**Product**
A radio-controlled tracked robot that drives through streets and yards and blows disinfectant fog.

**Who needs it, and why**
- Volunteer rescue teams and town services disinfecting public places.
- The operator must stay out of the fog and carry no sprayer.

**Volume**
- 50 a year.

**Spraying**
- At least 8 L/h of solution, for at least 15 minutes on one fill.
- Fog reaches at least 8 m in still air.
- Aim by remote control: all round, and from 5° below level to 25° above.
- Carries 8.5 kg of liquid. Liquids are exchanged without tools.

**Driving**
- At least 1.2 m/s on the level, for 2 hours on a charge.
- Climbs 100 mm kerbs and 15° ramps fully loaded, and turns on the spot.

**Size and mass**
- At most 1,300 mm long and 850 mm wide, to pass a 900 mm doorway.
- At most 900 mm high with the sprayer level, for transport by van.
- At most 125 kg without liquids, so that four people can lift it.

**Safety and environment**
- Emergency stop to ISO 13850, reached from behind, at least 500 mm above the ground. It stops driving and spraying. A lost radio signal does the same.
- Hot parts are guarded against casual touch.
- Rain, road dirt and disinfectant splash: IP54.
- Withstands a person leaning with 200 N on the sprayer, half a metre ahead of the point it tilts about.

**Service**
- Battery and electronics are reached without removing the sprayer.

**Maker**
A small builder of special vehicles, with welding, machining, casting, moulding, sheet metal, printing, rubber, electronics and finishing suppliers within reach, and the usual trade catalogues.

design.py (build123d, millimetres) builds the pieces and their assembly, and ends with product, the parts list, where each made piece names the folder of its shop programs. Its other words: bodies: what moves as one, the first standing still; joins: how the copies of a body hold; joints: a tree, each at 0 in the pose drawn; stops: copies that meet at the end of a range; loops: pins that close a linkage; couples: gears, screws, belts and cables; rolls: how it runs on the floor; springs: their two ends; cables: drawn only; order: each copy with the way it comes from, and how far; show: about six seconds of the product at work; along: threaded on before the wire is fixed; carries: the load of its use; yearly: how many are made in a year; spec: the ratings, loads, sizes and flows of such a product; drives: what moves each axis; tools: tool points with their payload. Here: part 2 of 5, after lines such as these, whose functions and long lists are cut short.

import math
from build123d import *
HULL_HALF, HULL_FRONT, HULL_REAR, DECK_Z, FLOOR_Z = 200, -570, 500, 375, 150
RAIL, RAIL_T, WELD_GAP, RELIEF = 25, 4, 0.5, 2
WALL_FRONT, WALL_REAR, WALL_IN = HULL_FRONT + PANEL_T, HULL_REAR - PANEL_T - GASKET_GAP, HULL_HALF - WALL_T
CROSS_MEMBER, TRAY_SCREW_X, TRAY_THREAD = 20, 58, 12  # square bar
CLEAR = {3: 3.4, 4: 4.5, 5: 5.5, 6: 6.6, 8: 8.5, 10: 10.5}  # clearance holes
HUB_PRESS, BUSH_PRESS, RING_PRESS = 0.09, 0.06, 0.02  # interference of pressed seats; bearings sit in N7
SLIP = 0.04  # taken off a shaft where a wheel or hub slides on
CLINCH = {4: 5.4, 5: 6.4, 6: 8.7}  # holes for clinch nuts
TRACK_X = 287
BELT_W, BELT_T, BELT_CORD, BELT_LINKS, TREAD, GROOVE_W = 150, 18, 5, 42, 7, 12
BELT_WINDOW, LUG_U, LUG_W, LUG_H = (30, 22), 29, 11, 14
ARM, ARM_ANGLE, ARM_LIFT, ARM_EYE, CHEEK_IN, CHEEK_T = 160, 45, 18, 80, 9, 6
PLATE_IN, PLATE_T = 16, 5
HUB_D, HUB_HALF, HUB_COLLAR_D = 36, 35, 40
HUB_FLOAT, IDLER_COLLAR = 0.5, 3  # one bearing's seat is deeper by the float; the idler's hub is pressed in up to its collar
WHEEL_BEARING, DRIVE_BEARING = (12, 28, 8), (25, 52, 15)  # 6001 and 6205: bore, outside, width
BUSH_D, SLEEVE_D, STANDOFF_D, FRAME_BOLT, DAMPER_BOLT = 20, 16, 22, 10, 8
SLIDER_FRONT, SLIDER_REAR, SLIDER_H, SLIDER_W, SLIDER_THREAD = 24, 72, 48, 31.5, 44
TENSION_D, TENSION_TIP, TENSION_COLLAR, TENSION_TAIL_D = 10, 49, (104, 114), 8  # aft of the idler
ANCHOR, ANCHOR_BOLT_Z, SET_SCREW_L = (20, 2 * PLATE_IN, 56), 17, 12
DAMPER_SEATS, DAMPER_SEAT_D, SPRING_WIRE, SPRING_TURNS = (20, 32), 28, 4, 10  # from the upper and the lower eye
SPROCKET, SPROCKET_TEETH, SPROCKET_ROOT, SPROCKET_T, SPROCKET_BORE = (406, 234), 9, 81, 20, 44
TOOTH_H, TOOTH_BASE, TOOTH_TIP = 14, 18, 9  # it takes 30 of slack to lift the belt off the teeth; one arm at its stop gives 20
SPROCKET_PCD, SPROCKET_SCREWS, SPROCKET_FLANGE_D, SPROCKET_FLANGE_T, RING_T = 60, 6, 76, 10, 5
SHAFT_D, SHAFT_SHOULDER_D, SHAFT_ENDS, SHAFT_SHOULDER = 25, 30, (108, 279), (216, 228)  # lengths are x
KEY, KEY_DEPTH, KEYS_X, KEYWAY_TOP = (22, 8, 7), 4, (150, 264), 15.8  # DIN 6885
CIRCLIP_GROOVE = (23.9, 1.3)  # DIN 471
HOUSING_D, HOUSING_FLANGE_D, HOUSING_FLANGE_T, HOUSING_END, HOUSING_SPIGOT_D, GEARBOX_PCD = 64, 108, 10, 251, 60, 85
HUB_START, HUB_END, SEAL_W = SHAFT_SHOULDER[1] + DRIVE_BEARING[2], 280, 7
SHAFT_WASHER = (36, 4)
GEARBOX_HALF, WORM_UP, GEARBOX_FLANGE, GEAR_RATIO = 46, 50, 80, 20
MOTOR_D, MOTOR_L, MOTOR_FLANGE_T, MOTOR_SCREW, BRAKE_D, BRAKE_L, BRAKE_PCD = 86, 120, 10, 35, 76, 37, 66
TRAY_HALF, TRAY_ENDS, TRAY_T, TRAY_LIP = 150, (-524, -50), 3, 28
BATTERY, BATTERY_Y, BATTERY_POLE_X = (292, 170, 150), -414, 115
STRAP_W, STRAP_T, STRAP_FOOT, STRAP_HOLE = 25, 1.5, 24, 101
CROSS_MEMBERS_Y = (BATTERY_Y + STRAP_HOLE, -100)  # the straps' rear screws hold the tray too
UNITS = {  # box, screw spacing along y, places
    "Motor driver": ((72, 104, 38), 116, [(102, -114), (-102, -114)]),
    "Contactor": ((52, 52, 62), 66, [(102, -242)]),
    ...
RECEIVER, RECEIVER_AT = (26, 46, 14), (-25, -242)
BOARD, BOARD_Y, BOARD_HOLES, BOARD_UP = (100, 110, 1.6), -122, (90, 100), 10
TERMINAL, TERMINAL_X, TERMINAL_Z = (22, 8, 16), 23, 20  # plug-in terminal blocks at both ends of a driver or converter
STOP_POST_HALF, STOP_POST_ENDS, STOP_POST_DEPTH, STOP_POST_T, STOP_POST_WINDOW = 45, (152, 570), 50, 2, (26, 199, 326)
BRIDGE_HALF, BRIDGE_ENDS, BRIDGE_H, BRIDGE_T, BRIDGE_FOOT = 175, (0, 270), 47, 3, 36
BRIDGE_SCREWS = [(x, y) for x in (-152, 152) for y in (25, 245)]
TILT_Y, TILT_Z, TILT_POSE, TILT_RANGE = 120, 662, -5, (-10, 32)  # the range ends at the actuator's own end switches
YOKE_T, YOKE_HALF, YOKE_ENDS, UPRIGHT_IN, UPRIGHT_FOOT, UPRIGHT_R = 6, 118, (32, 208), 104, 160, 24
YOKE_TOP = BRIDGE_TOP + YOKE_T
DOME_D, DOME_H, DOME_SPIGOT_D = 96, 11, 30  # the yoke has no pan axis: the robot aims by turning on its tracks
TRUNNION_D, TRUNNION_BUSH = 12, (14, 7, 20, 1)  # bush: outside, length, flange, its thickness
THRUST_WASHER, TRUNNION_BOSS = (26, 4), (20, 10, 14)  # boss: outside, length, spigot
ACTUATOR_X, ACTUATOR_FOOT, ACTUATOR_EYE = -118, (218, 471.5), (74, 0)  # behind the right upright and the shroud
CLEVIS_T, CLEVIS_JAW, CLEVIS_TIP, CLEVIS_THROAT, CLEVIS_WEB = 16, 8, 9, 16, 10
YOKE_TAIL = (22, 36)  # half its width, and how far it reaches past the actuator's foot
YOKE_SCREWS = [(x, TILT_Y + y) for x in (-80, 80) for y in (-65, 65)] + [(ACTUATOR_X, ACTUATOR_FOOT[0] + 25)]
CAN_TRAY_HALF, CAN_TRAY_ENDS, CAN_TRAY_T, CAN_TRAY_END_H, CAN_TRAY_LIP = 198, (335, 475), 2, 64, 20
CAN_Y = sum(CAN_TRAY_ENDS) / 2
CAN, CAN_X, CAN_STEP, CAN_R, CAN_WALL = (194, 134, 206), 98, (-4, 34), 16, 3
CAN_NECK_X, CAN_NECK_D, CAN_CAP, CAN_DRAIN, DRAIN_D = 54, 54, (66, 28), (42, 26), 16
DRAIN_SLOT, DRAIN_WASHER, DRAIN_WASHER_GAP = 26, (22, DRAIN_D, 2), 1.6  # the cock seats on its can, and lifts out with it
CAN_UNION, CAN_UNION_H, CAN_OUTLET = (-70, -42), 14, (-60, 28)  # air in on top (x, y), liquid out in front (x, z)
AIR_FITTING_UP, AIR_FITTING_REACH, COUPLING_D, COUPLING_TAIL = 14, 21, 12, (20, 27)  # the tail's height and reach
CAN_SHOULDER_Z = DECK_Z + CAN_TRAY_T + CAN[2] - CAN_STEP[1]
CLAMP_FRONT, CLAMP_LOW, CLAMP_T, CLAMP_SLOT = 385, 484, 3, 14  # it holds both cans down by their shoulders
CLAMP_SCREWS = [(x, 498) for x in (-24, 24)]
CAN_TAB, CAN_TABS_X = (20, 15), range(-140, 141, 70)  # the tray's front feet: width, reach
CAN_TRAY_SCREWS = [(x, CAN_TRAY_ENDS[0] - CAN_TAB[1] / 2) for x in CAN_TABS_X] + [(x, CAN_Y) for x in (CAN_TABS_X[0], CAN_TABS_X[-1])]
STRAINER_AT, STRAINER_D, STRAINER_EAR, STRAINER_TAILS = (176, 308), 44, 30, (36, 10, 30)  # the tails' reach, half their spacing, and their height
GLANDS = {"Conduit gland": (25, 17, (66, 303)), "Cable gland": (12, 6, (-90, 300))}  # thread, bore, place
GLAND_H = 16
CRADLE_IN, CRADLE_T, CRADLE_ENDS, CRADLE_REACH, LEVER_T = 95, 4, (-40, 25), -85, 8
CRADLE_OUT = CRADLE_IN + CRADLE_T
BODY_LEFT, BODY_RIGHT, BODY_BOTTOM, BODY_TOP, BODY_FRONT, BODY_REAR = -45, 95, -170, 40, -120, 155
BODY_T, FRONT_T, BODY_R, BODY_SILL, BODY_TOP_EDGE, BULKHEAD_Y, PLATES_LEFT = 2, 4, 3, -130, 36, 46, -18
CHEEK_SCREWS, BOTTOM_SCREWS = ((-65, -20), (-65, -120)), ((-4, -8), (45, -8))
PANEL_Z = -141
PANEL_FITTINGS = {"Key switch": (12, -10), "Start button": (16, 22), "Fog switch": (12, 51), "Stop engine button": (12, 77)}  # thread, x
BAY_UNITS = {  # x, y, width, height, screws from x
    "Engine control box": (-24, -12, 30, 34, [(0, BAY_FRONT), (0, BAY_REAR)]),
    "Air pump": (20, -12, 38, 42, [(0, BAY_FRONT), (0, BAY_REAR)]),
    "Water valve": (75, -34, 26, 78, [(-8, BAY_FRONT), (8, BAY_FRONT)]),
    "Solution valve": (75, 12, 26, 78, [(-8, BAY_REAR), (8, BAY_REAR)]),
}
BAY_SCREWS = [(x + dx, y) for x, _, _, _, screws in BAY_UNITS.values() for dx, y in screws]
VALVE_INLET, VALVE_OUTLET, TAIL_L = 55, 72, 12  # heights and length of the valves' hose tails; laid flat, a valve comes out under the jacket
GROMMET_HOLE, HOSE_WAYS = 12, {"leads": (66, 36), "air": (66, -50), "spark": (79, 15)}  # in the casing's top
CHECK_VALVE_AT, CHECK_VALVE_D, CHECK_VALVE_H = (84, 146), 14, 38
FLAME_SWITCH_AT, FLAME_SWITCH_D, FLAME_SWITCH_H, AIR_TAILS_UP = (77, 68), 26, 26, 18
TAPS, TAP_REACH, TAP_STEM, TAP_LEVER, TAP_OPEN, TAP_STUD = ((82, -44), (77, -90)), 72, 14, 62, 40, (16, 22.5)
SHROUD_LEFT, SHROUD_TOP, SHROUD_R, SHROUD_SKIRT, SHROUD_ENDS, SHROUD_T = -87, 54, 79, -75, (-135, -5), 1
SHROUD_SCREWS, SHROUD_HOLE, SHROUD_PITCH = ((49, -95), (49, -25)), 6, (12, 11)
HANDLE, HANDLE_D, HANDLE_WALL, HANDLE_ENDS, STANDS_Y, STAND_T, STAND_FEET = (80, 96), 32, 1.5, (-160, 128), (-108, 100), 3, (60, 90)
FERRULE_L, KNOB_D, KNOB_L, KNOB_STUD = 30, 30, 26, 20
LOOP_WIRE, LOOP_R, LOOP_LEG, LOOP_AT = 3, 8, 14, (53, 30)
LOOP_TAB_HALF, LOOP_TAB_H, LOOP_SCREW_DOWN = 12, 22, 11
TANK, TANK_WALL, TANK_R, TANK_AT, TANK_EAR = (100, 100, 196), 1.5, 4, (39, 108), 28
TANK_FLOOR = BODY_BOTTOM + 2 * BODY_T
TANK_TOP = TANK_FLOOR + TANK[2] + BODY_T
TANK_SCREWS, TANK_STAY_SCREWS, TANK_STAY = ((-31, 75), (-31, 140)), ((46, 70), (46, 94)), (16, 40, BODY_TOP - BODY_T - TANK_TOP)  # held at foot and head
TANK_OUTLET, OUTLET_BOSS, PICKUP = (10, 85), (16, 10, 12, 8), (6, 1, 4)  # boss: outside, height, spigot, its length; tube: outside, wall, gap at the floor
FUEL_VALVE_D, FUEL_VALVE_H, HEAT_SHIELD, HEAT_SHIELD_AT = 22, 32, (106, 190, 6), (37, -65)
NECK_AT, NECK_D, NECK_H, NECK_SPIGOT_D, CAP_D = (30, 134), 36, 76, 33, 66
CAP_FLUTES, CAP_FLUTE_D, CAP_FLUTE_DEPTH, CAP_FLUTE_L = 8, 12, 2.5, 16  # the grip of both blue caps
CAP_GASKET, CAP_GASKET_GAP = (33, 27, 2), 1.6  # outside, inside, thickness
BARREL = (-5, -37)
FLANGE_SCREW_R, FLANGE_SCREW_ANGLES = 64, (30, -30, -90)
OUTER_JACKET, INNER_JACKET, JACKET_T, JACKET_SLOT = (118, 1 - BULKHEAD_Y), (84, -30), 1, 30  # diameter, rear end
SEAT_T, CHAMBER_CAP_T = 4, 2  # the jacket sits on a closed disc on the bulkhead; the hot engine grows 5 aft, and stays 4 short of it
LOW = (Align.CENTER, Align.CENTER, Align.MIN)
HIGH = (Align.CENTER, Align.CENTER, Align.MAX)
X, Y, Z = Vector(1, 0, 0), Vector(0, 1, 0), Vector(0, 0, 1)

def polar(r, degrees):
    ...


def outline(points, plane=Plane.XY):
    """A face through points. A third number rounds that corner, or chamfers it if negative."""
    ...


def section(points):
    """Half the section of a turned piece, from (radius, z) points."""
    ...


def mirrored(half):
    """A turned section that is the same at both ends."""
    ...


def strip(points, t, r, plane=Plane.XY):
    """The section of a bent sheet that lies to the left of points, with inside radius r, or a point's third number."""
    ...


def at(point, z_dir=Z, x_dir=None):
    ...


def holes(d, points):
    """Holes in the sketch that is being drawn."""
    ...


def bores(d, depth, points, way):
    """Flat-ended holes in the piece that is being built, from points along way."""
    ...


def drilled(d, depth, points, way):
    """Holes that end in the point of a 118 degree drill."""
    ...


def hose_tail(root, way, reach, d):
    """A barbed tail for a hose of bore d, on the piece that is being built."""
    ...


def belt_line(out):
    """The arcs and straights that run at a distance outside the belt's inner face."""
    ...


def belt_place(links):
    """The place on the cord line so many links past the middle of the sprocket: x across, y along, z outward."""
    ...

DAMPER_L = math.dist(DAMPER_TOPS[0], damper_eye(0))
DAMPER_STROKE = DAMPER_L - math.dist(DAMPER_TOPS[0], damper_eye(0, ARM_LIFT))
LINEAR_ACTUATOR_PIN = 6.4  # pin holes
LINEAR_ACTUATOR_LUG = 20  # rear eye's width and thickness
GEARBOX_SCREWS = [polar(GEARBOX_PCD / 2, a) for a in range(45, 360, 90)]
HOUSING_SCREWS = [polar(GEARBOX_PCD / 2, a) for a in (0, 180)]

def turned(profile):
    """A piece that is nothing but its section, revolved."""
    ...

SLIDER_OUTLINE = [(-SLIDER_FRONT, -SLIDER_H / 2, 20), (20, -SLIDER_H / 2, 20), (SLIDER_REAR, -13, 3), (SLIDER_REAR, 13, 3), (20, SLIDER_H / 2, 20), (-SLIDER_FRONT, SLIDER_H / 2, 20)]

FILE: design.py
def make_idler_slider():
    with BuildPart() as slider:
        extrude(outline(SLIDER_OUTLINE), SLIDER_W / 2, both=True)
        Hole(HUB_D / 2)
        bores(HUB_COLLAR_D + 0.5, IDLER_COLLAR, [(0, 0, SLIDER_W / 2)], -Z)
        drilled(8.5, SLIDER_THREAD + 4, [(SLIDER_REAR, 0, 0)], -X)
        bores(TENSION_D, SLIDER_THREAD, [(SLIDER_REAR, 0, 0)], -X)
    return slider.part


TENSION_CLIP, TENSION_TAIL_R = TENSION_COLLAR[1] + ANCHOR[0] + 0.2, TENSION_TAIL_D / 2 - 0.05
TENSION_PROFILE = [(0, TENSION_TIP), (TENSION_D / 2, TENSION_TIP, -1), (TENSION_D / 2, TENSION_COLLAR[0]), (11, TENSION_COLLAR[0], -0.5), (11, TENSION_COLLAR[1], -0.5),
                   (TENSION_TAIL_R, TENSION_COLLAR[1]), (TENSION_TAIL_R, TENSION_CLIP), (3.5, TENSION_CLIP), (3.5, TENSION_CLIP + 1),
                   (TENSION_TAIL_R, TENSION_CLIP + 1), (TENSION_TAIL_R, TENSION_CLIP + 4, -0.5), (0, TENSION_CLIP + 4)]
TOMMY_HOLES = [((*polar(11, a), sum(TENSION_COLLAR) / 2), (*polar(-1, a), 0)) for a in range(0, 360, 60)]


def make_tension_screw():
    with BuildPart() as screw:
        revolve(section(TENSION_PROFILE), Axis.Z)
        for mouth, way in TOMMY_HOLES:
            drilled(4, 5, [mouth], way)
    return screw.part


def make_tension_anchor():
    with BuildPart() as anchor:
        Box(*ANCHOR)
        bores(TENSION_TAIL_D, ANCHOR[0], [(-ANCHOR[0] / 2, 0, 0)], X)
        bores(CLEAR[DAMPER_BOLT], ANCHOR[1], [(0, -PLATE_IN, s * ANCHOR_BOLT_Z) for s in (1, -1)], Y)
        bores(5, PLATE_IN, [(0, -PLATE_IN, 0)], Y)
    return anchor.part


# The damper hangs from its upper eye at the origin, along -z; the pins lie along x.
DAMPER_MOUTH = DAMPER_L - DAMPER_SEATS[1] - DAMPER_STROKE


def make_damper_body():
    with BuildPart() as body:
        revolve(section([(0, -4), (6, -4), (6, 4 - DAMPER_SEATS[0]), (DAMPER_SEAT_D / 2, 4 - DAMPER_SEATS[0]), (DAMPER_SEAT_D / 2, -DAMPER_SEATS[0]), (9, -DAMPER_SEATS[0]),
                         (9, -DAMPER_MOUTH), (4.05, -DAMPER_MOUTH), (4.05, 10 - DAMPER_MOUTH), (7, 10 - DAMPER_MOUTH), (7, -DAMPER_SEATS[0]), (0, -DAMPER_SEATS[0])]), Axis.Z)
        Cylinder(9, 2 * PLATE_IN - 0.4, rotation=(0, 90, 0))
        bores(DAMPER_BOLT + 0.2, 2 * PLATE_IN, [(-PLATE_IN, 0, 0)], X)
    return body.part


def make_damper_rod():
    seat, piston = DAMPER_SEATS[1] - DAMPER_L, 10 - DAMPER_MOUTH
    with BuildPart() as rod:
        revolve(section([(0, 4 - DAMPER_L), (6, 4 - DAMPER_L), (6, seat - 3), (DAMPER_SEAT_D / 2, seat - 3), (DAMPER_SEAT_D / 2, seat), (4, seat), (4, piston),
                         (6.95, piston), (6.95, piston + 10), (0, piston + 10)]), Axis.Z)
        with Locations((0, 0, -DAMPER_L)):
            Cylinder(9, 2 * CHEEK_IN - 0.4, rotation=(0, 90, 0))
        bores(DAMPER_BOLT + 0.2, 2 * CHEEK_IN, [(-CHEEK_IN, 0, -DAMPER_L)], X)
    return rod.part


def make_damper_spring():
    height, r = DAMPER_L - sum(DAMPER_SEATS) - SPRING_WIRE, (DAMPER_SEAT_D - SPRING_WIRE) / 2
    with BuildPart() as spring:
        with BuildLine():
            coil = Helix(height / SPRING_TURNS, height, r, center=(0, 0, SPRING_WIRE / 2))
        with BuildSketch(Plane(origin=coil @ 0, z_dir=coil % 0)):
            Circle(SPRING_WIRE / 2)
        sweep(is_frenet=True)
    return spring.part


def make_track():
    """A stock rubber track: block tread, a window for each sprocket tooth, and two rows of guide lugs."""
    top = BELT_T - BELT_CORD
    with BuildPart(mode=Mode.PRIVATE) as gaps:
        with Locations((0, 0, top - TREAD)):
            Box(BELT_W + 2, GROOVE_W, 2 * TREAD, align=LOW)
        Box(*BELT_WINDOW, 2 * BELT_T)
    with BuildPart(mode=Mode.PRIVATE) as sipes:
        with Locations(*[Location((s * 54, 0, top - 5), (0, 0, s * 32)) for s in (1, -1)]):
            Box(32, 7, 2 * TREAD, align=LOW)
    with BuildPart(mode=Mode.PRIVATE) as lugs:
        for s in (1, -1):
            flank = Plane.YZ.offset(s * LUG_U)
            extrude(outline([(-14, 2 - BELT_CORD), (14, 2 - BELT_CORD), (6, -BELT_CORD - LUG_H), (-6, -BELT_CORD - LUG_H)], flank), LUG_W / 2, both=True)
    with BuildPart() as track:
        extrude(Face(Wire(belt_line(BELT_T)), [Wire(belt_line(0))]), BELT_W / 2, both=True)
        with Locations(*[belt_place(n) for n in range(BELT_LINKS)]):
            add(gaps.part, mode=Mode.SUBTRACT)
        with Locations(*[belt_place(n + 0.5) for n in range(BELT_LINKS)]):
            add(sipes.part, mode=Mode.SUBTRACT)
            add(lugs.part)
    return track.part


# ======== Track drives ========
DRIVE_SEAT_R = (DRIVE_BEARING[1] - RING_PRESS) / 2
HOUSING_PROFILE = [(DRIVE_SEAT_R, WALL_IN + 0.3, -0.5), (HOUSING_SPIGOT_D / 2, WALL_IN + 0.3, -0.5), (HOUSING_SPIGOT_D / 2, HULL_HALF), (HOUSING_FLANGE_D / 2, HULL_HALF, -0.5),
                   (HOUSING_FLANGE_D / 2, HULL_HALF + HOUSING_FLANGE_T, -1), (HOUSING_D / 2, HULL_HALF + HOUSING_FLANGE_T), (HOUSING_D / 2, HOUSING_END, -1),
                   (DRIVE_SEAT_R, HOUSING_END, -0.8), (DRIVE_SEAT_R, SHAFT_SHOULDER[1]), (23, SHAFT_SHOULDER[1]), (23, SHAFT_SHOULDER[0]), (DRIVE_SEAT_R, SHAFT_SHOULDER[0])]
CIRCLIP_X = SHAFT_SHOULDER[0] - DRIVE_BEARING[2]
SHAFT_END_R = (SHAFT_D - SLIP) / 2
SHAFT_PROFILE = [(0, SHAFT_ENDS[0]), (SHAFT_END_R, SHAFT_ENDS[0], -1), (SHAFT_END_R, WALL_IN), (SHAFT_D / 2, WALL_IN + 1),
                 (SHAFT_D / 2, CIRCLIP_X - CIRCLIP_GROOVE[1]), (CIRCLIP_GROOVE[0] / 2, CIRCLIP_X - CIRCLIP_GROOVE[1]),
                 (CIRCLIP_GROOVE[0] / 2, CIRCLIP_X), (SHAFT_D / 2, CIRCLIP_X), (SHAFT_D / 2, SHAFT_SHOULDER[0]), (SHAFT_SHOULDER_D / 2, SHAFT_SHOULDER[0], -0.3),
                 (SHAFT_SHOULDER_D / 2, SHAFT_SHOULDER[1], -0.3), (SHAFT_D / 2, SHAFT_SHOULDER[1]), (SHAFT_D / 2, HUB_START - 1), (SHAFT_END_R, HUB_START), (SHAFT_END_R, SHAFT_ENDS[1], -1),
                 (4, SHAFT_ENDS[1]), (4, SHAFT_ENDS[1] - 18), (3.4, SHAFT_ENDS[1] - 18), (3.4, SHAFT_ENDS[1] - 23), (0, SHAFT_ENDS[1] - 25)]
SPROCKET_IN = TRACK_X - SPROCKET_T / 2
SPROCKET_HUB_PROFILE = [(SHAFT_D / 2, HUB_START, -0.5), (16, HUB_START, -0.5), (16, HUB_START + 1), (20, HUB_START + 1, -0.5), (20, SPROCKET_IN - SPROCKET_FLANGE_T),
                        (SPROCKET_FLANGE_D / 2, SPROCKET_IN - SPROCKET_FLANGE_T, -0.5), (SPROCKET_FLANGE_D / 2, SPROCKET_IN, -0.5), (SPROCKET_BORE / 2 - 0.1, SPROCKET_IN),
                        (SPROCKET_BORE / 2 - 0.1, HUB_END, -0.5), (SHAFT_D / 2, HUB_END, -0.5)]
SPROCKET_HOLES = [polar(SPROCKET_PCD / 2, 30 + n * 360 / SPROCKET_SCREWS) for n in range(SPROCKET_SCREWS)]


def make_bearing_housing():
    with BuildPart() as housing:
        revolve(section(HOUSING_PROFILE), Axis.Z)
        bores(CLEAR[8], HOUSING_FLANGE_T, [(*p, HULL_HALF) for p in GEARBOX_SCREWS], Z)
        bores(5, HOUSING_FLANGE_T, [(*p, HULL_HALF) for p in HOUSING_SCREWS], Z)
    return housing.part


def make_drive_shaft():
    with BuildPart() as shaft:
        revolve(section(SHAFT_PROFILE), Axis.Z)
        with BuildSketch(Plane.YZ.offset(SHAFT_D / 2 - KEY_DEPTH)):
            with Locations(*[(0, x) for x in KEYS_X]):
                SlotOverall(*KEY[:2], rotation=90)
        extrude(amount=KEY[2], mode=Mode.SUBTRACT)
    return shaft.part


def make_sprocket_hub():
    with BuildPart() as hub:
        revolve(section(SPROCKET_HUB_PROFILE), Axis.Z)
        Box(KEYWAY_TOP, KEY[1], HUB_END, align=(Align.MIN, Align.CENTER, Align.MIN), mode=Mode.SUBTRACT)
        bores(6, SPROCKET_FLANGE_T, [(*p, SPROCKET_IN) for p in SPROCKET_HOLES], -Z)
    return hub.part


def make_sprocket():
    tip = SPROCKET_ROOT + TOOTH_H
    tooth = outline([(SPROCKET_ROOT - 10, -TOOTH_BASE / 2 - 3), (tip, -TOOTH_TIP / 2, 3), (tip, TOOTH_TIP / 2, 3), (SPROCKET_ROOT - 10, TOOTH_BASE / 2 + 3)])
    with BuildPart() as sprocket:
        with BuildSketch() as flat:
            Circle(SPROCKET_ROOT)
            with PolarLocations(0, SPROCKET_TEETH):
                add(tooth)
            fillet([v for v in flat.vertices() if abs(math.hypot(v.X, v.Y) - SPROCKET_ROOT) < 0.01], 4.5)
            Circle(SPROCKET_BORE / 2, mode=Mode.SUBTRACT)
            holes(CLEAR[6], SPROCKET_HOLES)
        extrude(amount=SPROCKET_T / 2, both=True)
    return sprocket.part


def make_sprocket_ring():
    with BuildPart() as ring:
        with BuildSketch():
            Circle(SPROCKET_FLANGE_D / 2)
            Circle(SPROCKET_BORE / 2, mode=Mode.SUBTRACT)
            holes(CLEAR[6], SPROCKET_HOLES)
        extrude(amount=RING_T)
    return ring.part


def make_shaft_washer():
    return make_ring(SHAFT_WASHER[0], CLEAR[8], SHAFT_WASHER[1])


MOTOR_SCREWS = [(a * MOTOR_SCREW, b * MOTOR_SCREW) for a in (1, -1) for b in (1, -1)]
BRAKE_SCREWS = [polar(BRAKE_PCD / 2, a) for a in (90, 210, 330)]


def make_gearbox_case():
    """Size 050 worm gearbox: the output lies along x, the worm along y above it."""
    with BuildPart() as case:
        Cylinder(57, 2 * GEARBOX_HALF - 12, rotation=(0, 90, 0))
        Cylinder(51, 2 * GEARBOX_HALF, rotation=(0, 90, 0))
        with BuildSketch(Plane.XZ.offset(-56)):
            with Locations((0, WORM_UP)):
                RectangleRounded(64, 64, 12)
        extrude(amount=GEARBOX_FLANGE + 50)
        with BuildSketch(Plane.XZ.offset(GEARBOX_FLANGE)):
            with Locations((0, WORM_UP)):
                RectangleRounded(MOTOR_D, MOTOR_D, 8)
        extrude(amount=-12)
        for d, width in ((78, 30), (40.2, 2 * GEARBOX_HALF)):
            bores(d, width, [(-width / 2, 0, 0)], X)
        bores(20.2, GEARBOX_FLANGE + 46, [(0, -GEARBOX_FLANGE, WORM_UP)], Y)
        bores(24, 60, [(0, -30, WORM_UP)], Y)
        for s in (1, -1):
            bores(8, 15, [(s * GEARBOX_HALF, *p) for p in GEARBOX_SCREWS], -s * X)
        bores(6, 12, [(x, -GEARBOX_FLANGE, WORM_UP + z) for x, z in MOTOR_SCREWS], Y)
    return case.part


def make_gearbox_wheel():
    with BuildPart() as wheel:
        revolve(section(mirrored([(SHAFT_D / 2, GEARBOX_HALF - 0.5, -0.5), (20, GEARBOX_HALF - 0.5), (20, 14.8), (38, 14.8)])), Axis.Z)
        Box(KEYWAY_TOP, KEY[1], 2 * GEARBOX_HALF, align=(Align.MIN, Align.CENTER, Align.CENTER), mode=Mode.SUBTRACT)
    return wheel.part


def flatted(d, low, high, mode=Mode.ADD):
    """A shaft end with one flat, or its socket."""
    with BuildSketch(Plane.XY.offset(low), mode=Mode.PRIVATE) as end:
        Circle(d / 2)
        with Locations((d - 1.5, 0)):
            Rectangle(d, d, mode=Mode.SUBTRACT)
    extrude(Plane.XY.offset(low) * end.sketch_local, high - low, mode=mode)


def make_gearbox_worm():
    """z runs from the motor's face toward the motor."""
    middle = -GEARBOX_FLANGE
    with BuildPart() as worm:
        revolve(section([(0, -2), (10, -2), (10, middle + 29.8), (11.5, middle + 29.8), (11.5, middle - 29.8), (10, middle - 29.8), (10, middle - 45), (0, middle - 45)]), Axis.Z)
        flatted(14, -30, 0, Mode.SUBTRACT)
    return worm.part


def make_motor_stator():
    with BuildPart() as stator:
        with BuildSketch():
            RectangleRounded(MOTOR_D, MOTOR_D, 8)
            holes(CLEAR[6], MOTOR_SCREWS)
        extrude(amount=MOTOR_FLANGE_T)
        Cylinder(MOTOR_D / 2 - 1, MOTOR_L, align=LOW)
        with Locations((0, -MOTOR_D / 2, MOTOR_L - 26)):
            Box(32, 28, 28)  # keyed sockets for the phases and the Hall sensors
        Hole(7.6)
        bores(49, MOTOR_L - 32, [(0, 0, 16)], Z)
        bores(4, 10, [(*p, MOTOR_L) for p in BRAKE_SCREWS], -Z)
    return stator.part


def make_motor_rotor():
    with BuildPart() as rotor:
        revolve(section([(0, -2), (7.5, -2), (7.5, 16.2), (24, 16.2), (24, MOTOR_L - 16.2), (7.5, MOTOR_L - 16.2), (7.5, MOTOR_L), (0, MOTOR_L)]), Axis.Z)
        flatted(14, -29, 0)
        flatted(10, MOTOR_L, MOTOR_L + 20)
    return rotor.part


def make_brake_body():
    with BuildPart() as body:
        revolve(section([(9.5, 0), (BRAKE_D / 2, 0), (BRAKE_D / 2, BRAKE_L, -0.8), (9.5, BRAKE_L), (9.5, 10.7), (29, 10.7), (29, 4.8), (9.5, 4.8)]), Axis.Z)
        bores(4.3, BRAKE_L, BRAKE_SCREWS, Z)
    return body.part


def make_brake_disc():
    with BuildPart() as disc:
        revolve(section([(0, 5), (28.5, 5), (28.5, 10.5), (9, 10.5), (9, 19), (0, 19)]), Axis.Z)
        flatted(10, 0, 20, Mode.SUBTRACT)
    return disc.part


# ======== Electrics ========
# Inside the hull and on its rear panel
BOARD_POSTS = [(a * BOARD_HOLES[0] / 2, b * BOARD_HOLES[1] / 2) for a in (1, -1) for b in (1, -1)]
STRAP_FRONT_SCREWS, STRAP_REAR_SCREWS, TRAY_SCREWS = ([(s * TRAY_SCREW_X, y) for s in (1, -1)] for y in (BATTERY_Y - STRAP_HOLE, *CROSS_MEMBERS_Y))
UNIT_SCREWS = [(x, y + s * span / 2) for _, span, places in UNITS.values() for x, y in places for s in (1, -1)]


def make_equipment_tray():
    with BuildPart() as tray:
        lips = [(-TRAY_HALF, TRAY_LIP), (-TRAY_HALF, 0), (TRAY_HALF, 0), (TRAY_HALF, TRAY_LIP)]
        extrude(strip(lips, TRAY_T, 4, Plane.XZ.offset(-TRAY_ENDS[0])), TRAY_ENDS[1] - TRAY_ENDS[0], dir=Y)
        bores(CLEAR[5], TRAY_T, TRAY_SCREWS + STRAP_REAR_SCREWS, Z)
        bores(CLINCH[5], TRAY_T, STRAP_FRONT_SCREWS, Z)
        bores(CLINCH[4], TRAY_T, UNIT_SCREWS, Z)
        bores(3, TRAY_T, [(x, BOARD_Y + y) for x, y in BOARD_POSTS], Z)
    return tray.part


def make_battery_strap():
    half, high = BATTERY[1] / 2, BATTERY[2]
    with BuildPart() as strap:
        hat = [(-half - STRAP_FOOT, 0), (-half, 0), (-half, high), (half, high), (half, 0), (half + STRAP_FOOT, 0)]
        extrude(strip(hat, STRAP_T, 2, Plane.YZ), STRAP_W / 2, both=True)
        bores(CLEAR[5], STRAP_T, [(0, s * STRAP_HOLE) for s in (1, -1)], Z)
    return strap.part


def make_battery():
    with BuildPart() as battery:
        Box(*BATTERY, align=LOW)
        fillet(battery.edges(), 6)
        with Locations(*[(s * BATTERY_POLE_X, 0, BATTERY[2]) for s in (1, -1)]):
            Cylinder(9, 12, align=LOW)
    return battery.part


def make_unit(name):
    """A potted or cased unit on a foot with two screw holes."""
    (w, d, h), span, _ = UNITS[name]
    with BuildPart() as unit:
        with BuildSketch():
            RectangleRounded(w, span + 12, 4)
            holes(CLEAR[4], [(0, s * span / 2) for s in (1, -1)])
        extrude(amount=3)
        if name == "Contactor":
            Cylinder(w / 2, h, align=LOW)
        else:
            Box(w, d, h, align=LOW)
        if name in ("Contactor", "Fuse holder"):
            with Locations(*[(0, s * d / 4, h) for s in (1, -1)]):
                Cylinder(6, 8, align=LOW)  # terminal studs
        elif name != "Blade fuses":
            with Locations((0, 0, h)), GridLocations(8, 0, 7, 1):
                Box(4, d - 44, 10, align=HIGH, mode=Mode.SUBTRACT)  # cooling ribs
            with Locations((0, 0, TERMINAL_Z)), GridLocations(2 * TERMINAL_X, d + TERMINAL[1], 2, 2):
                Box(*TERMINAL)
    return unit.part


def make_receiver():
    with BuildPart() as receiver:
        Box(*RECEIVER, align=LOW)
        fillet(receiver.edges().filter_by(Axis.Z), 3)
    return receiver.part


def make_controller_board():
    with BuildPart() as board:
        with BuildSketch():
            Rectangle(*BOARD[:2])
            holes(3.2, BOARD_POSTS)
        extrude(amount=BOARD[2])
    return board.part


# Panel fittings stand on z = 0 with their thread toward -z.
def fitting_profile(d, depth, head):
    return [(0, -depth), (d / 2 - 1.5, -depth), (d / 2 - 1.5, -12), (d / 2, -12), (d / 2, 0), *head]


def make_panel_nut(d):
    with BuildPart() as nut:
        with BuildSketch():
            RegularPolygon(d / 2 + 1.5 + d // 16, 6, major_radius=False)
            Circle(d / 2, mode=Mode.SUBTRACT)
        extrude(amount=4)
    return nut.part


def make_isolator():
    with BuildPart() as isolator:
        revolve(section(fitting_profile(22, 52, [(22, 0), (22, 10, 3), (8, 10), (8, 18), (0, 18)])), Axis.Z)
        with Locations((0, 0, 16)):
            Box(48, 9, 18, align=LOW)
    return isolator.part


def make_charge_socket():
    return turned(fitting_profile(20, 22, [(13, 0), (13, 3), (11, 3), (11, 16, 2), (0, 16)]))


def make_aerial():
    with BuildPart() as aerial:
        revolve(section(fitting_profile(10, 18, [(7, 0), (7, 28, 3), (0, 28)])), Axis.Z)
        with Locations(at((0, 0, 20), Y)):
            Cone(5, 3.5, 130, align=LOW)
    return aerial.part


def make_key_switch():
    with BuildPart() as switch:
        revolve(section(fitting_profile(12, 25, [(8, 0), (8, 4, 1), (4, 4), (4, 10), (0, 10)])), Axis.Z)
        with BuildSketch(Plane.YZ):
            with Locations((-3, 30)):
                SlotOverall(50, 11, rotation=100)
        extrude(amount=2.5, both=True)
    return switch.part


def make_start_button():
    return turned(fitting_profile(16, 25, [(10.5, 0), (10.5, 3, 1), (8, 3), (8, 7, 2), (0, 7)]))


def make_fog_switch():
    return turned(fitting_profile(12, 25, [(8.5, 0), (8.5, 5, 1), (4.5, 7), (3.5, 22, 2.5), (0, 22)]))


def make_stop_engine_button():
    return turned(fitting_profile(12, 25, [(8.5, 0), (8.5, 3, 1), (6, 3), (6, 6, 2), (0, 6)]))


def make_gland(name):
    d, bore, _ = GLANDS[name]
    r = d / 2 + 3
    return turned([(bore / 2, -12), (d / 2, -12), (d / 2, 0), (r, 0), (r, 4), (r - 2, 4), (r - 2, 5), (r, 5), (r, GLAND_H, 3), (bore / 2, GLAND_H)])


# ======== On the deck ========
def make_bridge():
    with BuildPart() as bridge:
        foot = BRIDGE_HALF - BRIDGE_FOOT
        channel = [(foot, 0), (BRIDGE_HALF, 0), (BRIDGE_HALF, BRIDGE_H), (-BRIDGE_HALF, BRIDGE_H), (-BRIDGE_HALF, 0), (-foot, 0)]
        extrude(strip(channel, BRIDGE_T, BRIDGE_T, Plane.XZ.offset(-BRIDGE_ENDS[0])), BRIDGE_ENDS[1] - BRIDGE_ENDS[0], dir=Y)
        bores(CLINCH[6], BRIDGE_T, BRIDGE_SCREWS, Z)
        bores(CLINCH[6], BRIDGE_T, [(*p, BRIDGE_H) for p in YOKE_SCREWS], -Z)
        bores(CLEAR[6], BRIDGE_T, [(0, TILT_Y, BRIDGE_H)], -Z)
    return bridge.part


def make_yoke_base():
    (front, rear), (half, reach) = YOKE_ENDS, YOKE_TAIL
    inner, outer, root, end = ACTUATOR_X + half, ACTUATOR_X - half, ACTUATOR_FOOT[0] - half, ACTUATOR_FOOT[0] + reach
    with BuildPart() as base:
        with BuildSketch():
            add(outline([(-YOKE_HALF, front, 4), (YOKE_HALF, front, 4), (YOKE_HALF, rear, 4), (inner, rear, 8), (inner, end, 4), (outer, end, 4), (outer, root, 8), (-YOKE_HALF, root - half, 8)]))
            holes(CLEAR[6], YOKE_SCREWS)
            holes(DOME_SPIGOT_D + 0.3, [(0, TILT_Y)])
        extrude(amount=YOKE_T)
    return base.part


def lug_outline(foot, height, r):
    """A tapered plate that stands on its foot and is round about (0, height)."""
    lean = math.atan2(foot / 2, height) - math.asin(r / math.hypot(foot / 2, height))
    return outline([(-foot / 2, 0), (foot / 2, 0), (0, height + r / math.sin(lean), r)])


def make_upright():
    with BuildPart() as upright:
        with BuildSketch():
            add(lug_outline(UPRIGHT_FOOT, TILT_Z - YOKE_TOP, UPRIGHT_R))
            holes(TRUNNION_BUSH[0], [(0, TILT_Z - YOKE_TOP)])
        extrude(amount=YOKE_T)
    return upright.part


def make_actuator_lug():
    with BuildPart() as lug:
        with BuildSketch():
            add(lug_outline(30, ACTUATOR_FOOT[1] - YOKE_TOP, 10))
            holes(LINEAR_ACTUATOR_PIN, [(0, ACTUATOR_FOOT[1] - YOKE_TOP)])
        extrude(amount=YOKE_T)
    return lug.part


DOME_PROFILE = [(3, 0.3 - YOKE_T), (DOME_SPIGOT_D / 2, 0.3 - YOKE_T, -0.5), (DOME_SPIGOT_D / 2, 0), (DOME_D / 2, 0), (DOME_D / 2, 3, 1), (DOME_D / 2 - 13, 3), (14, DOME_H, 50), (0, DOME_H),
                (0, 9.5), (2.5, 8), (2.5, 5), (3, 5)]
TRUNNION_OUT = UPRIGHT_IN + YOKE_T + TRUNNION_BUSH[3] + 0.2
TRUNNION_PROFILE = [(CLEAR[8] / 2, CRADLE_OUT), (TRUNNION_D / 2 - 0.03, CRADLE_OUT, -0.3), (TRUNNION_D / 2 - 0.03, TRUNNION_OUT),
                    (10, TRUNNION_OUT), (10, TRUNNION_OUT + 2, -0.5), (CLEAR[8] / 2, TRUNNION_OUT + 2)]
TRUNNION_BOSS_PROFILE = [(4, -BODY_T), (TRUNNION_BOSS[2] / 2 - 0.15, -BODY_T, -0.3), (TRUNNION_BOSS[2] / 2 - 0.15, 0), (TRUNNION_BOSS[0] / 2, 0),
                         (TRUNNION_BOSS[0] / 2, TRUNNION_BOSS[1], -0.5), (4, TRUNNION_BOSS[1])]
FORK = LINEAR_ACTUATOR_LUG / 2 + 0.5  # half the gap of both forks
CLEVIS_ENDS = (ACTUATOR_X - FORK - CLEVIS_JAW, -CRADLE_OUT)


def make_yoke_cap():
    return turned(DOME_PROFILE)


def make_trunnion():
    return turned(TRUNNION_PROFILE)


def make_trunnion_boss():
    return turned(TRUNNION_BOSS_PROFILE)


def make_ring(outside, inside, t):
    with BuildPart() as ring:
        Cylinder(outside / 2, t, align=LOW)
        Hole(inside / 2)
    return ring.part


def make_thrust_washer():
    return make_ring(THRUST_WASHER[0], TRUNNION_D + 0.5, THRUST_WASHER[1])


def make_actuator_clevis():
    """x is across the robot, y forward of the pin."""
    (outer, inner), back = CLEVIS_ENDS, CLEVIS_THROAT + CLEVIS_WEB
    with BuildPart() as clevis:
        with BuildSketch():
            add(outline([(outer, -CLEVIS_TIP), (ACTUATOR_X - FORK, -CLEVIS_TIP, -1), (ACTUATOR_X - FORK, CLEVIS_THROAT, 3), (ACTUATOR_X + FORK, CLEVIS_THROAT, 3),
                         (ACTUATOR_X + FORK, -CLEVIS_TIP, -1), (inner, -CLEVIS_TIP), (inner, back), (outer, back, 8)]))
        extrude(amount=CLEVIS_T)
        bores(LINEAR_ACTUATOR_PIN, inner - outer, [(outer, 0, CLEVIS_T / 2)], X)
    return clevis.part


def make_trunnion_bush():
    d, length, flange, t = TRUNNION_BUSH
    return turned([(TRUNNION_D / 2, t - length), (d / 2, t - length, -0.3), (d / 2, 0), (flange / 2, 0), (flange / 2, t), (TRUNNION_D / 2, t)])

def make_can_tray():
    half, bend = (CAN_TRAY_ENDS[1] - CAN_TRAY_ENDS[0]) / 2, 2 * CAN_TRAY_T
    with BuildPart() as tray:
        ends = [(-CAN_TRAY_HALF, CAN_TRAY_END_H), (-CAN_TRAY_HALF, 0), (CAN_TRAY_HALF, 0), (CAN_TRAY_HALF, CAN_TRAY_END_H)]
        extrude(strip(ends, CAN_TRAY_T, CAN_TRAY_T, Plane.XZ), half - bend, both=True)
        lips = [(-half, CAN_TRAY_LIP), (-half, 0), (half, 0), (half, CAN_TRAY_LIP)]
        extrude(strip(lips, CAN_TRAY_T, CAN_TRAY_T, Plane.YZ), CAN_TRAY_HALF - bend - 1, both=True)
        with Locations(*[(x, bend - half) for x in CAN_TABS_X]):
            Box(CAN_TAB[0] + 2 * RELIEF, bend, CAN_TRAY_LIP, align=(Align.CENTER, Align.MAX, Align.MIN), mode=Mode.SUBTRACT)
            Box(CAN_TAB[0], bend + CAN_TAB[1], CAN_TRAY_T, align=(Align.CENTER, Align.MAX, Align.MIN))
        bores(CLEAR[5], CAN_TRAY_T, [(x, y - CAN_Y) for x, y in CAN_TRAY_SCREWS], Z)
        with BuildSketch(Plane.YZ):
            with Locations((CAN_DRAIN[0], CAN_TRAY_T + CAN_DRAIN[1] + CAN_TRAY_END_H / 2)):
                SlotCenterToCenter(CAN_TRAY_END_H, DRAIN_SLOT, rotation=90)
        extrude(amount=CAN_TRAY_HALF, both=True, mode=Mode.SUBTRACT)
    return tray.part


def make_can_clamp():
    back = HULL_REAR - CLAMP_T
    with BuildPart() as clamp:
        extrude(strip([(CLAMP_FRONT, CAN_SHOULDER_Z), (back, CAN_SHOULDER_Z), (back, CLAMP_LOW)], CLAMP_T, CLAMP_T, Plane.YZ), STOP_POST_HALF, both=True)
        bores(CLINCH[6], CLAMP_T, [(x, back, z) for x, z in CLAMP_SCREWS], Y)
    return clamp.part


def make_can(side):
    """A stock can with a filler neck and three threaded ports: air on its low shoulder, outlet and drain."""
    def blank(inset):
        (w, d, h), (step_x, step) = CAN, CAN_STEP
        with BuildPart(mode=Mode.PRIVATE) as solid:
            extrude(outline([(inset - w / 2, inset, CAN_R - inset), (w / 2 - inset, inset, CAN_R - inset), (w / 2 - inset, h - inset, CAN_R - inset), (step_x + inset, h - inset, CAN_R - inset),
                             (step_x - 24 + inset, h - step - inset, CAN_R + inset), (inset - w / 2, h - step - inset, CAN_R - inset)], Plane.XZ), d / 2 - inset, both=True)
            fillet([e for f in solid.faces().filter_by(Axis.Y) for e in f.edges()], CAN_R - 3 - inset)
            Box(130 + 2 * inset, 30 + 2 * inset, 2 * (5 + inset), mode=Mode.SUBTRACT)  # pushed-up base
        return solid.part

    outside, inside = blank(0), blank(CAN_WALL)
    union, outlet = Vector(*CAN_UNION, CAN[2] - CAN_STEP[1]), Vector(CAN_OUTLET[0], -CAN[1] / 2, CAN_OUTLET[1])
    with BuildPart() as can:
        add(outside)
        with Locations((CAN_NECK_X, 0, CAN[2] - 1)):
            Cylinder(CAN_NECK_D / 2, CAN_CAP[1] - 1, align=LOW)
        with Locations(union):
            Cylinder(8, CAN_UNION_H, align=LOW)
        add(inside, mode=Mode.SUBTRACT)
        for d, mouth, way in ((DRAIN_D, (CAN[0] / 2, *CAN_DRAIN), -X), (COUPLING_D, outlet, Y)):
            with Locations(at(mouth, way)):
                Cylinder(d / 2 + 3, 12, align=LOW)
            bores(d, 12, [mouth], way)
        bores(CAN_NECK_D - 8, 40, [(CAN_NECK_X, 0, CAN[2] - 5)], Z)
        bores(6, CAN_UNION_H + 4, [union - Z * 4], Z)
        bores(10, 8, [union + Z * CAN_UNION_H], -Z)
        if side < 0:
            mirror(about=Plane.YZ, mode=Mode.REPLACE)
    return can.part


def make_can_cap():
    d, h = CAN_CAP
    with BuildPart() as cap:
        revolve(section([(CAN_NECK_D / 2, 1), (d / 2, 1), (d / 2, h + 1, 3), (0, h + 1), (0, h - 2), (CAN_NECK_D / 2, h - 2)]), Axis.Z)
        with Locations((0, 0, 6)), PolarLocations(d / 2 + 1, 16):
            Cylinder(2.5, h, align=LOW, mode=Mode.SUBTRACT)
    return cap.part


def make_drain_plug():
    return turned([(0, -14), (DRAIN_D / 2, -14), (DRAIN_D / 2, 0), (11, 0), (11, 6), (7, 6), (7, 14), (12, 14, 2), (12, 32, 5), (0, 32)])


def make_air_fitting(tee):
    """A swivelling push-in elbow for 6 mm tube, which enters from +y; the tee takes a second tube from above."""
    centre = Vector(0, 0, AIR_FITTING_UP)
    with BuildPart() as fitting:
        with BuildSketch():
            RegularPolygon(6.5, 6, major_radius=False)
        extrude(amount=5)
        revolve(section([(0, -6), (5, -6), (5, 0), (6, 0), (6, AIR_FITTING_UP + 6.4, 2), (0, AIR_FITTING_UP + 6.4)]), Axis.Z)
        for way in (Y, Z)[:1 + tee]:
            with Locations(at(centre, way)):
                Cylinder(5.8, AIR_FITTING_REACH - 2.5, align=LOW)
                Cylinder(4.5, AIR_FITTING_REACH, align=LOW)  # release collar
            bores(4, AIR_FITTING_REACH, [centre], way)
        bores(4.2, AIR_FITTING_UP + 8.5, [centre + Z * 2.5], -Z)
    return fitting.part


def make_outlet_coupling():
    """It shuts the can when its elbow, whose tail points to +x, is pulled out. Both halves are drawn as one."""
    up, reach = COUPLING_TAIL
    with BuildPart() as coupling:
        revolve(section([(0, -10), (COUPLING_D / 2, -10), (COUPLING_D / 2, 0), (8.5, 0), (8.5, 12), (6, 12), (6, up + 6, 2), (0, up + 6)]), Axis.Z)
        hose_tail((0, 0, up), X, reach, 6)
        bores(5, up + 13, [(0, 0, -10)], Z)
        bores(4, reach, [(0, 0, up)], X)
    return coupling.part


def make_thumb_screw():
    """DIN 464 M6 x 12; its knurl is left off."""
    return turned([(0, -12), (3, -12, -0.6), (3, 0), (6, 0), (6, 10), (12, 10, -0.6), (12, 15, -0.6), (0, 15)])


def make_strainer_bowl():
    with BuildPart() as bowl:
        revolve(section([(0, 0), (STRAINER_D / 2 - 2, 0), (STRAINER_D / 2 - 2, 40), (STRAINER_D / 2 - 5, 40), (STRAINER_D / 2 - 5, 4), (0, 4)]), Axis.Z)
        with BuildSketch():
            with Locations((-STRAINER_EAR + 8, 0)):
                SlotCenterToCenter(16, 14)
            holes(CLEAR[5], [(-STRAINER_EAR, 0)])
        extrude(amount=3)
    return bowl.part


def make_strainer_cap():
    reach, apart, up = STRAINER_TAILS
    with BuildPart() as cap:
        Cylinder(STRAINER_D / 2, 46, align=LOW)
        fillet(cap.edges().group_by(Axis.Z)[-1], 3)
        for y in (apart, -apart):
            hose_tail((0, y, up), -X, reach, 6)
        bores(STRAINER_D - 4, 40, [(0, 0, 0)], Z)
        bores(STRAINER_D, 22, [(0, 0, 0)], Z)
    return cap.part


# ======== Fogger: cradle, body and tank, drawn about the tilt axis ========
def across(y):
    """The plane of (x, z) sketches at y; it faces forward."""
    return Plane.XZ.offset(-y)


def make_cradle():
    (front, rear), low = CRADLE_ENDS, BODY_BOTTOM - CRADLE_T
    with BuildPart() as cradle:
        extrude(strip([(LEVER_T - CRADLE_OUT, low), (CRADLE_OUT, low), (CRADLE_OUT, low + 26)], CRADLE_T, 5, across(front)), rear - front, dir=Y)
        with BuildSketch(Plane.YZ.offset(CRADLE_IN)):
            add(outline([(front, low + 24), (rear, low + 24), (rear, 25, 24), (CRADLE_REACH, 25, 30), (CRADLE_REACH, low + 40, 12)]))
            holes(CLEAR[8], [(0, 0)])
            holes(CLEAR[5], CHEEK_SCREWS)
        extrude(amount=CRADLE_T)
        bores(CLEAR[5], CRADLE_T, [(*p, low) for p in BOTTOM_SCREWS], Z)
    return cradle.part


def make_cradle_cheek():
    """The right cheek is also the actuator's lever."""
    (front, rear), low, (eye_y, eye_z) = CRADLE_ENDS, BODY_BOTTOM - CRADLE_T, ACTUATOR_EYE
    with BuildPart() as cheek:
        with BuildSketch():
            add(outline([(front, low), (rear, low), (rear, -40, 25), (eye_y + 16, eye_z - 14, 10), (eye_y + 16, eye_z + 14, 10), (-22, 25, 20)]))
            holes(8, [(0, 0)])
            holes(LINEAR_ACTUATOR_PIN, [ACTUATOR_EYE])
        extrude(amount=LEVER_T)
    return cheek.part


def make_casing():
    with BuildPart() as casing:
        wrap = [(BODY_LEFT, BODY_SILL), (BODY_LEFT, BODY_BOTTOM), (BODY_RIGHT, BODY_BOTTOM), (BODY_RIGHT, BODY_TOP), (BODY_TOP_EDGE, BODY_TOP)]
        extrude(strip(wrap, BODY_T, BODY_R, across(BODY_FRONT + FRONT_T)), BODY_REAR - BODY_FRONT - FRONT_T, dir=Y)
        with Locations((*NECK_AT, BODY_TOP)):
            Box(NECK_D + 10, NECK_D + 10, 3 * BODY_T, mode=Mode.SUBTRACT)
        bores(CLINCH[4], BODY_T, [(*p, BODY_TOP) for p in SHROUD_SCREWS], -Z)
        bores(CLINCH[5], BODY_T, [(BODY_RIGHT, *p) for p in CHEEK_SCREWS], -X)
        bores(TRUNNION_BOSS[2], BODY_T, [(BODY_RIGHT, 0, 0)], -X)
        bores(GROMMET_HOLE, BODY_T, [(*p, BODY_TOP) for p in HOSE_WAYS.values()], -Z)
        bores(CLINCH[5], BODY_T, [(*p, BODY_TOP) for p in (CHECK_VALVE_AT, FLAME_SWITCH_AT)], -Z)
        bores(CLEAR[4], BODY_T, [(*p, BODY_TOP) for p in TANK_STAY_SCREWS], -Z)
        bores(CLINCH[5], BODY_T, [(*p, BODY_BOTTOM) for p in BOTTOM_SCREWS], Z)
        bores(CLEAR[4], BODY_T, [(*p, BODY_BOTTOM) for p in BAY_SCREWS], Z)
        bores(CLEAR[5], BODY_T, [(*p, BODY_BOTTOM) for p in TANK_SCREWS], Z)
    return casing.part


def make_front_plate():
    r = BODY_R + BODY_T
    with BuildPart() as plate:
        with BuildSketch():
            add(outline([(BODY_LEFT, BODY_BOTTOM, r), (BODY_RIGHT, BODY_BOTTOM, r), (BODY_RIGHT, BODY_TOP, r), (BODY_TOP_EDGE, BODY_TOP), (BODY_TOP_EDGE, BARREL[1]),
                         (PLATES_LEFT, BARREL[1]), (PLATES_LEFT, -108), (BODY_LEFT, BODY_SILL)]))
            holes(OUTER_JACKET[0] + 0.6, [BARREL])
            holes(4, [Vector(BARREL) + Vector(polar(FLANGE_SCREW_R, a)) for a in FLANGE_SCREW_ANGLES])
            holes(10.3, TAPS)
            holes(5, [(LOOP_AT[0], LOOP_AT[1] - LOOP_SCREW_DOWN)])
            for d, x in PANEL_FITTINGS.values():
                holes(d + 0.3, [(x, PANEL_Z)])
        extrude(amount=FRONT_T)
    return plate.part


def make_bulkhead():
    """The fire wall between engine and tank; it has no holes."""
    inset = BODY_T + 0.2
    left, right, low, high = PLATES_LEFT, BODY_RIGHT - inset, BODY_BOTTOM + inset, BODY_TOP - inset
    with BuildPart() as bulkhead:
        with BuildSketch():
            add(outline([(left, low), (right, low, BODY_R), (right, high, BODY_R), (left, high, 10)]))  # hoses pass on its open side
        extrude(amount=BODY_T)
    return bulkhead.part


def make_disc(d, t):
    with BuildPart() as disc:
        Cylinder(d / 2, t, align=LOW)
    return disc.part


def make_jacket_seat():
    return make_disc(OUTER_JACKET[0] - 2 * JACKET_T - 0.8, SEAT_T)


def make_heat_shield():
    with BuildPart() as shield:
        Box(*HEAT_SHIELD, align=LOW)
    return shield.part


def shroud_holes():
    """The perforations: (place, way) through the arch and the skirt."""
    along, round_ = SHROUD_PITCH
    centre = Vector(SHROUD_LEFT + SHROUD_R, 0, SHROUD_TOP - SHROUD_R)
    ways = [Vector(-1, 0, 0).rotate(Axis.Y, math.degrees((n + 0.5) * round_ / SHROUD_R)) for n in range(11)]
    row = [(centre + w * (SHROUD_R - 1), w) for w in ways] + [(centre - X * (SHROUD_R - 1) - Z * (n + 0.5) * round_, -X) for n in range(4)]
    return [(p + Y * y, w) for y in range(SHROUD_ENDS[0] + 11, SHROUD_ENDS[1] - 6, along) for p, w in row]


def make_shroud():
    with BuildPart() as shroud:
        arch = [(SHROUD_LEFT, SHROUD_SKIRT), (SHROUD_LEFT, SHROUD_TOP, SHROUD_R), (BODY_TOP_EDGE + 1, SHROUD_TOP), (BODY_TOP_EDGE + 1, BODY_TOP), (BODY_TOP_EDGE + 20, BODY_TOP)]
        extrude(strip(arch, SHROUD_T, 1.5, across(SHROUD_ENDS[0])), SHROUD_ENDS[1] - SHROUD_ENDS[0], dir=Y)
        with Locations(*[at(p, w) for p, w in shroud_holes()]):
            Cylinder(SHROUD_HOLE / 2, 3, align=LOW, mode=Mode.SUBTRACT)
        bores(CLEAR[4], SHROUD_T, [(*p, BODY_TOP) for p in SHROUD_SCREWS], Z)
    return shroud.part


def tube(d, wall, ends):
    """A length of round tube in the piece that is being built."""
    revolve(section([(d / 2 - wall, ends[0]), (d / 2, ends[0]), (d / 2, ends[1]), (d / 2 - wall, ends[1])]), Axis.Z)


def make_handle_stand():
    (left, right), (x, z) = STAND_FEET, HANDLE
    with BuildPart() as stand:
        with BuildSketch():
            add(outline([(left, BODY_TOP), (left + 7, BODY_TOP), (x - 6, z - 22, 3), (x + 5, z - 22, 3), (right - 7, BODY_TOP), (right, BODY_TOP), (x + 12, z - 9), (x - 12, z - 9)]))
            holes(HANDLE_D + 0.2, [HANDLE])
        extrude(amount=STAND_T)
    return stand.part


def make_handle_tube():
    with BuildPart() as handle:
        tube(HANDLE_D, HANDLE_WALL, HANDLE_ENDS)
    return handle.part


def make_handle_end():
    with BuildPart() as end:
        Cylinder(HANDLE_D / 2, BODY_T, align=LOW)
        Hole(1.5)  # vent for welding
    return end.part


FERRULE_PROFILE = [(4.25, -5), (HANDLE_D / 2 - HANDLE_WALL - 0.1, -5, -0.5), (HANDLE_D / 2 - HANDLE_WALL - 0.1, 0), (17.5, 0, -0.5), (17.5, FERRULE_L, -2),
                   (5, FERRULE_L), (5, FERRULE_L - KNOB_STUD - 3), (4.25, FERRULE_L - KNOB_STUD - 3)]
KNOB_PROFILE = [(0, -KNOB_STUD), (5, -KNOB_STUD, -1), (5, -3), (3.9, -3), (3.9, 0), (KNOB_D / 2, 0, -0.5), (KNOB_D / 2, KNOB_L, 4), (0, KNOB_L)]  # M10


def make_handle_ferrule():
    return turned(FERRULE_PROFILE)


def make_handle_knob():
    return turned(KNOB_PROFILE)


def make_strap_loop():
    with BuildPart() as loop:
        with BuildLine():
            Line((LOOP_R, -LOOP_LEG), (LOOP_R, 0))
            CenterArc((0, 0), LOOP_R, 0, 180)
            Line((-LOOP_R, 0), (-LOOP_R, -LOOP_LEG))
        with BuildSketch(Plane(origin=(LOOP_R, -LOOP_LEG, 0), z_dir=Y)):
            Circle(LOOP_WIRE / 2)
        sweep()
    return loop.part


def make_loop_tab():
    with BuildPart() as tab:
        with BuildSketch():
            half = [(3, -LOOP_TAB_H, 3), (LOOP_TAB_HALF, -LOOP_LEG, 3), (LOOP_TAB_HALF, 0, 2)]
            add(outline(half + [(-x, y, r) for x, y, r in reversed(half)]))
            holes(CLEAR[5], [(0, -LOOP_SCREW_DOWN)])
        extrude(amount=BODY_T)
    return tab.part


def make_tank_shell():
    """The petrol leaves by the lid, so there is no joint below its level."""
    w, d, h = TANK
    with BuildPart() as shell:
        with BuildSketch():
            RectangleRounded(w, d, TANK_R)
            RectangleRounded(w - 2 * TANK_WALL, d - 2 * TANK_WALL, TANK_R - TANK_WALL, mode=Mode.SUBTRACT)
        extrude(amount=h)
    return shell.part


def make_tank_floor():
    with BuildPart() as floor:
        with BuildSketch():
            with Locations((-TANK_EAR / 2, 0)):
                RectangleRounded(TANK[0] + TANK_EAR, TANK[1], TANK_R)
            holes(CLINCH[5], [Vector(p) - Vector(TANK_AT) for p in TANK_SCREWS])
        extrude(amount=BODY_T)
    return floor.part


def make_tank_lid():
    with BuildPart() as lid:
        with BuildSketch():
            RectangleRounded(*TANK[:2], TANK_R)
            holes(NECK_SPIGOT_D + 0.2, [Vector(NECK_AT) - Vector(TANK_AT)])
            holes(OUTLET_BOSS[2] + 0.2, [Vector(TANK_OUTLET) - Vector(TANK_AT)])
        extrude(amount=BODY_T)
    return lid.part


TANK_STAY_AT = (Vector(TANK_STAY_SCREWS[0]) + Vector(TANK_STAY_SCREWS[1])) / 2
OUTLET_PROFILE = [(PICKUP[0] / 2 + 0.05, -OUTLET_BOSS[3]), (OUTLET_BOSS[2] / 2, -OUTLET_BOSS[3], -0.5), (OUTLET_BOSS[2] / 2, 0), (OUTLET_BOSS[0] / 2, 0),
                  (OUTLET_BOSS[0] / 2, OUTLET_BOSS[1], -0.5), (PICKUP[0] / 2 + 0.05, OUTLET_BOSS[1])]
OUTLET_THREAD, PICKUP_ENDS = 8, (TANK_FLOOR + PICKUP[2], TANK_TOP - 3)


def make_tank_stay():
    with BuildPart() as stay:
        with BuildSketch():
            RectangleRounded(*TANK_STAY[:2], 3)
            holes(4, [Vector(p) - TANK_STAY_AT for p in TANK_STAY_SCREWS])
        extrude(amount=TANK_STAY[2])
    return stay.part


def make_tank_outlet():
    with BuildPart() as outlet:
        revolve(section(OUTLET_PROFILE), Axis.Z)
        drilled(9, OUTLET_THREAD + 2, [(0, 0, OUTLET_BOSS[1])], -Z)
        bores(10, OUTLET_THREAD, [(0, 0, OUTLET_BOSS[1])], -Z)  # M10 x 1
    return outlet.part


def make_pickup_tube():
    with BuildPart() as pickup:
        tube(*PICKUP[:2], PICKUP_ENDS)
    return pickup.part


def make_fuel_valve():
    with BuildPart() as valve:
        with BuildSketch():
            RegularPolygon(8.5, 6, major_radius=False)
        extrude(amount=6)
        revolve(section([(0, -6), (5, -6), (5, 6), (FUEL_VALVE_D / 2, 6), (FUEL_VALVE_D / 2, FUEL_VALVE_H, 2), (0, FUEL_VALVE_H)]), Axis.Z)
        hose_tail((0, 0, FUEL_VALVE_H), Z, TAIL_L, 4)
        Hole(1)
    return valve.part


NECK_PROFILE = [(14.5, -BODY_T), (NECK_SPIGOT_D / 2, -BODY_T), (NECK_SPIGOT_D / 2, 0), (NECK_D / 2, 0), (NECK_D / 2, NECK_H - 6), (16.5, NECK_H - 4.5), (16.5, NECK_H), (14.5, NECK_H)]
FUEL_CAP_PROFILE = [(NECK_D / 2, -26), (22, -26), (CAP_D / 2, -8, 4), (CAP_D / 2, 12, 7), (0.75, 12), (0.75, 0), (17, 0), (17, -4), (NECK_D / 2, -4)]


def make_tank_neck():
    return turned(NECK_PROFILE)


def make_cap_gasket():
    return make_ring(*CAP_GASKET)


CAP_FLUTES_AT = [polar((CAP_D + CAP_FLUTE_D) / 2 - CAP_FLUTE_DEPTH, n * 360 / CAP_FLUTES) for n in range(CAP_FLUTES)]
FUEL_CAP_TOP = FUEL_CAP_PROFILE[3][1]


def make_fuel_cap():
    with BuildPart() as cap:
        revolve(section(FUEL_CAP_PROFILE), Axis.Z)
        bores(CAP_FLUTE_D, CAP_FLUTE_L, [(*p, FUEL_CAP_TOP) for p in CAP_FLUTES_AT], -Z)
    return cap.part


def make_bay_unit(name):
    """Control box, pump or valve: it stands on the casing's floor, on two M4 screws."""
    _, y, w, h, screws = BAY_UNITS[name]
    front, rear = (pick(y, *[row for _, row in screws]) for pick in (min, max))
    with BuildPart() as unit:
        with Locations((0, (front + rear) / 2, 0)):
            Box(w, rear - front + 14, 10, align=LOW)
        if name == "Engine control box":
            with Locations((0, y, 0)):
                Box(w, 70, h, align=LOW)
        elif name == "Air pump":
            with Locations((0, front + 6, 0)):
                Box(w, 30, h, align=(Align.CENTER, Align.MIN, Align.MIN))
            with Locations(at((0, front + 30, h / 2 + 2), Y)):
                Cylinder(w / 2 - 3, 56, align=LOW)
        else:
            with Locations((0, y, 0)):
                Cylinder(w / 2 - 0.5, h, align=LOW)
            hose_tail((0, y, VALVE_INLET), -X, w / 2 + TAIL_L, 6)
            if name == "Water valve":
                hose_tail((0, y, VALVE_OUTLET), -Y, w / 2 + TAIL_L, 6)
            else:
                hose_tail((0, y, h), Z, TAIL_L, 6)
        bores(4, 8, screws, Z)
    return unit.part


def make_check_valve():
    r = CHECK_VALVE_D / 2
    with BuildPart() as valve:
        revolve(section([(0, -5), (2.5, -5), (2.5, 0), (r - 1, 0), (r - 1, 12), (r, 12), (r, CHECK_VALVE_H, 3), (0, CHECK_VALVE_H)]), Axis.Z)
        hose_tail((0, 0, AIR_TAILS_UP), -Y, r + TAIL_L, 4)
        hose_tail((0, 0, 6), Y, r + TAIL_L, 4)
    return valve.part


def make_flame_switch():
    """The engine's pulses pass through it, and hold it closed."""
    r = FLAME_SWITCH_D / 2
    with BuildPart() as switch:
        revolve(section([(0, -5), (2.5, -5), (2.5, 0), (r, 0), (r, FLAME_SWITCH_H, 3), (0, FLAME_SWITCH_H)]), Axis.Z)
        for way in (-X, Y):
            hose_tail((0, 0, AIR_TAILS_UP), way, r + TAIL_L, 4)
    return switch.part
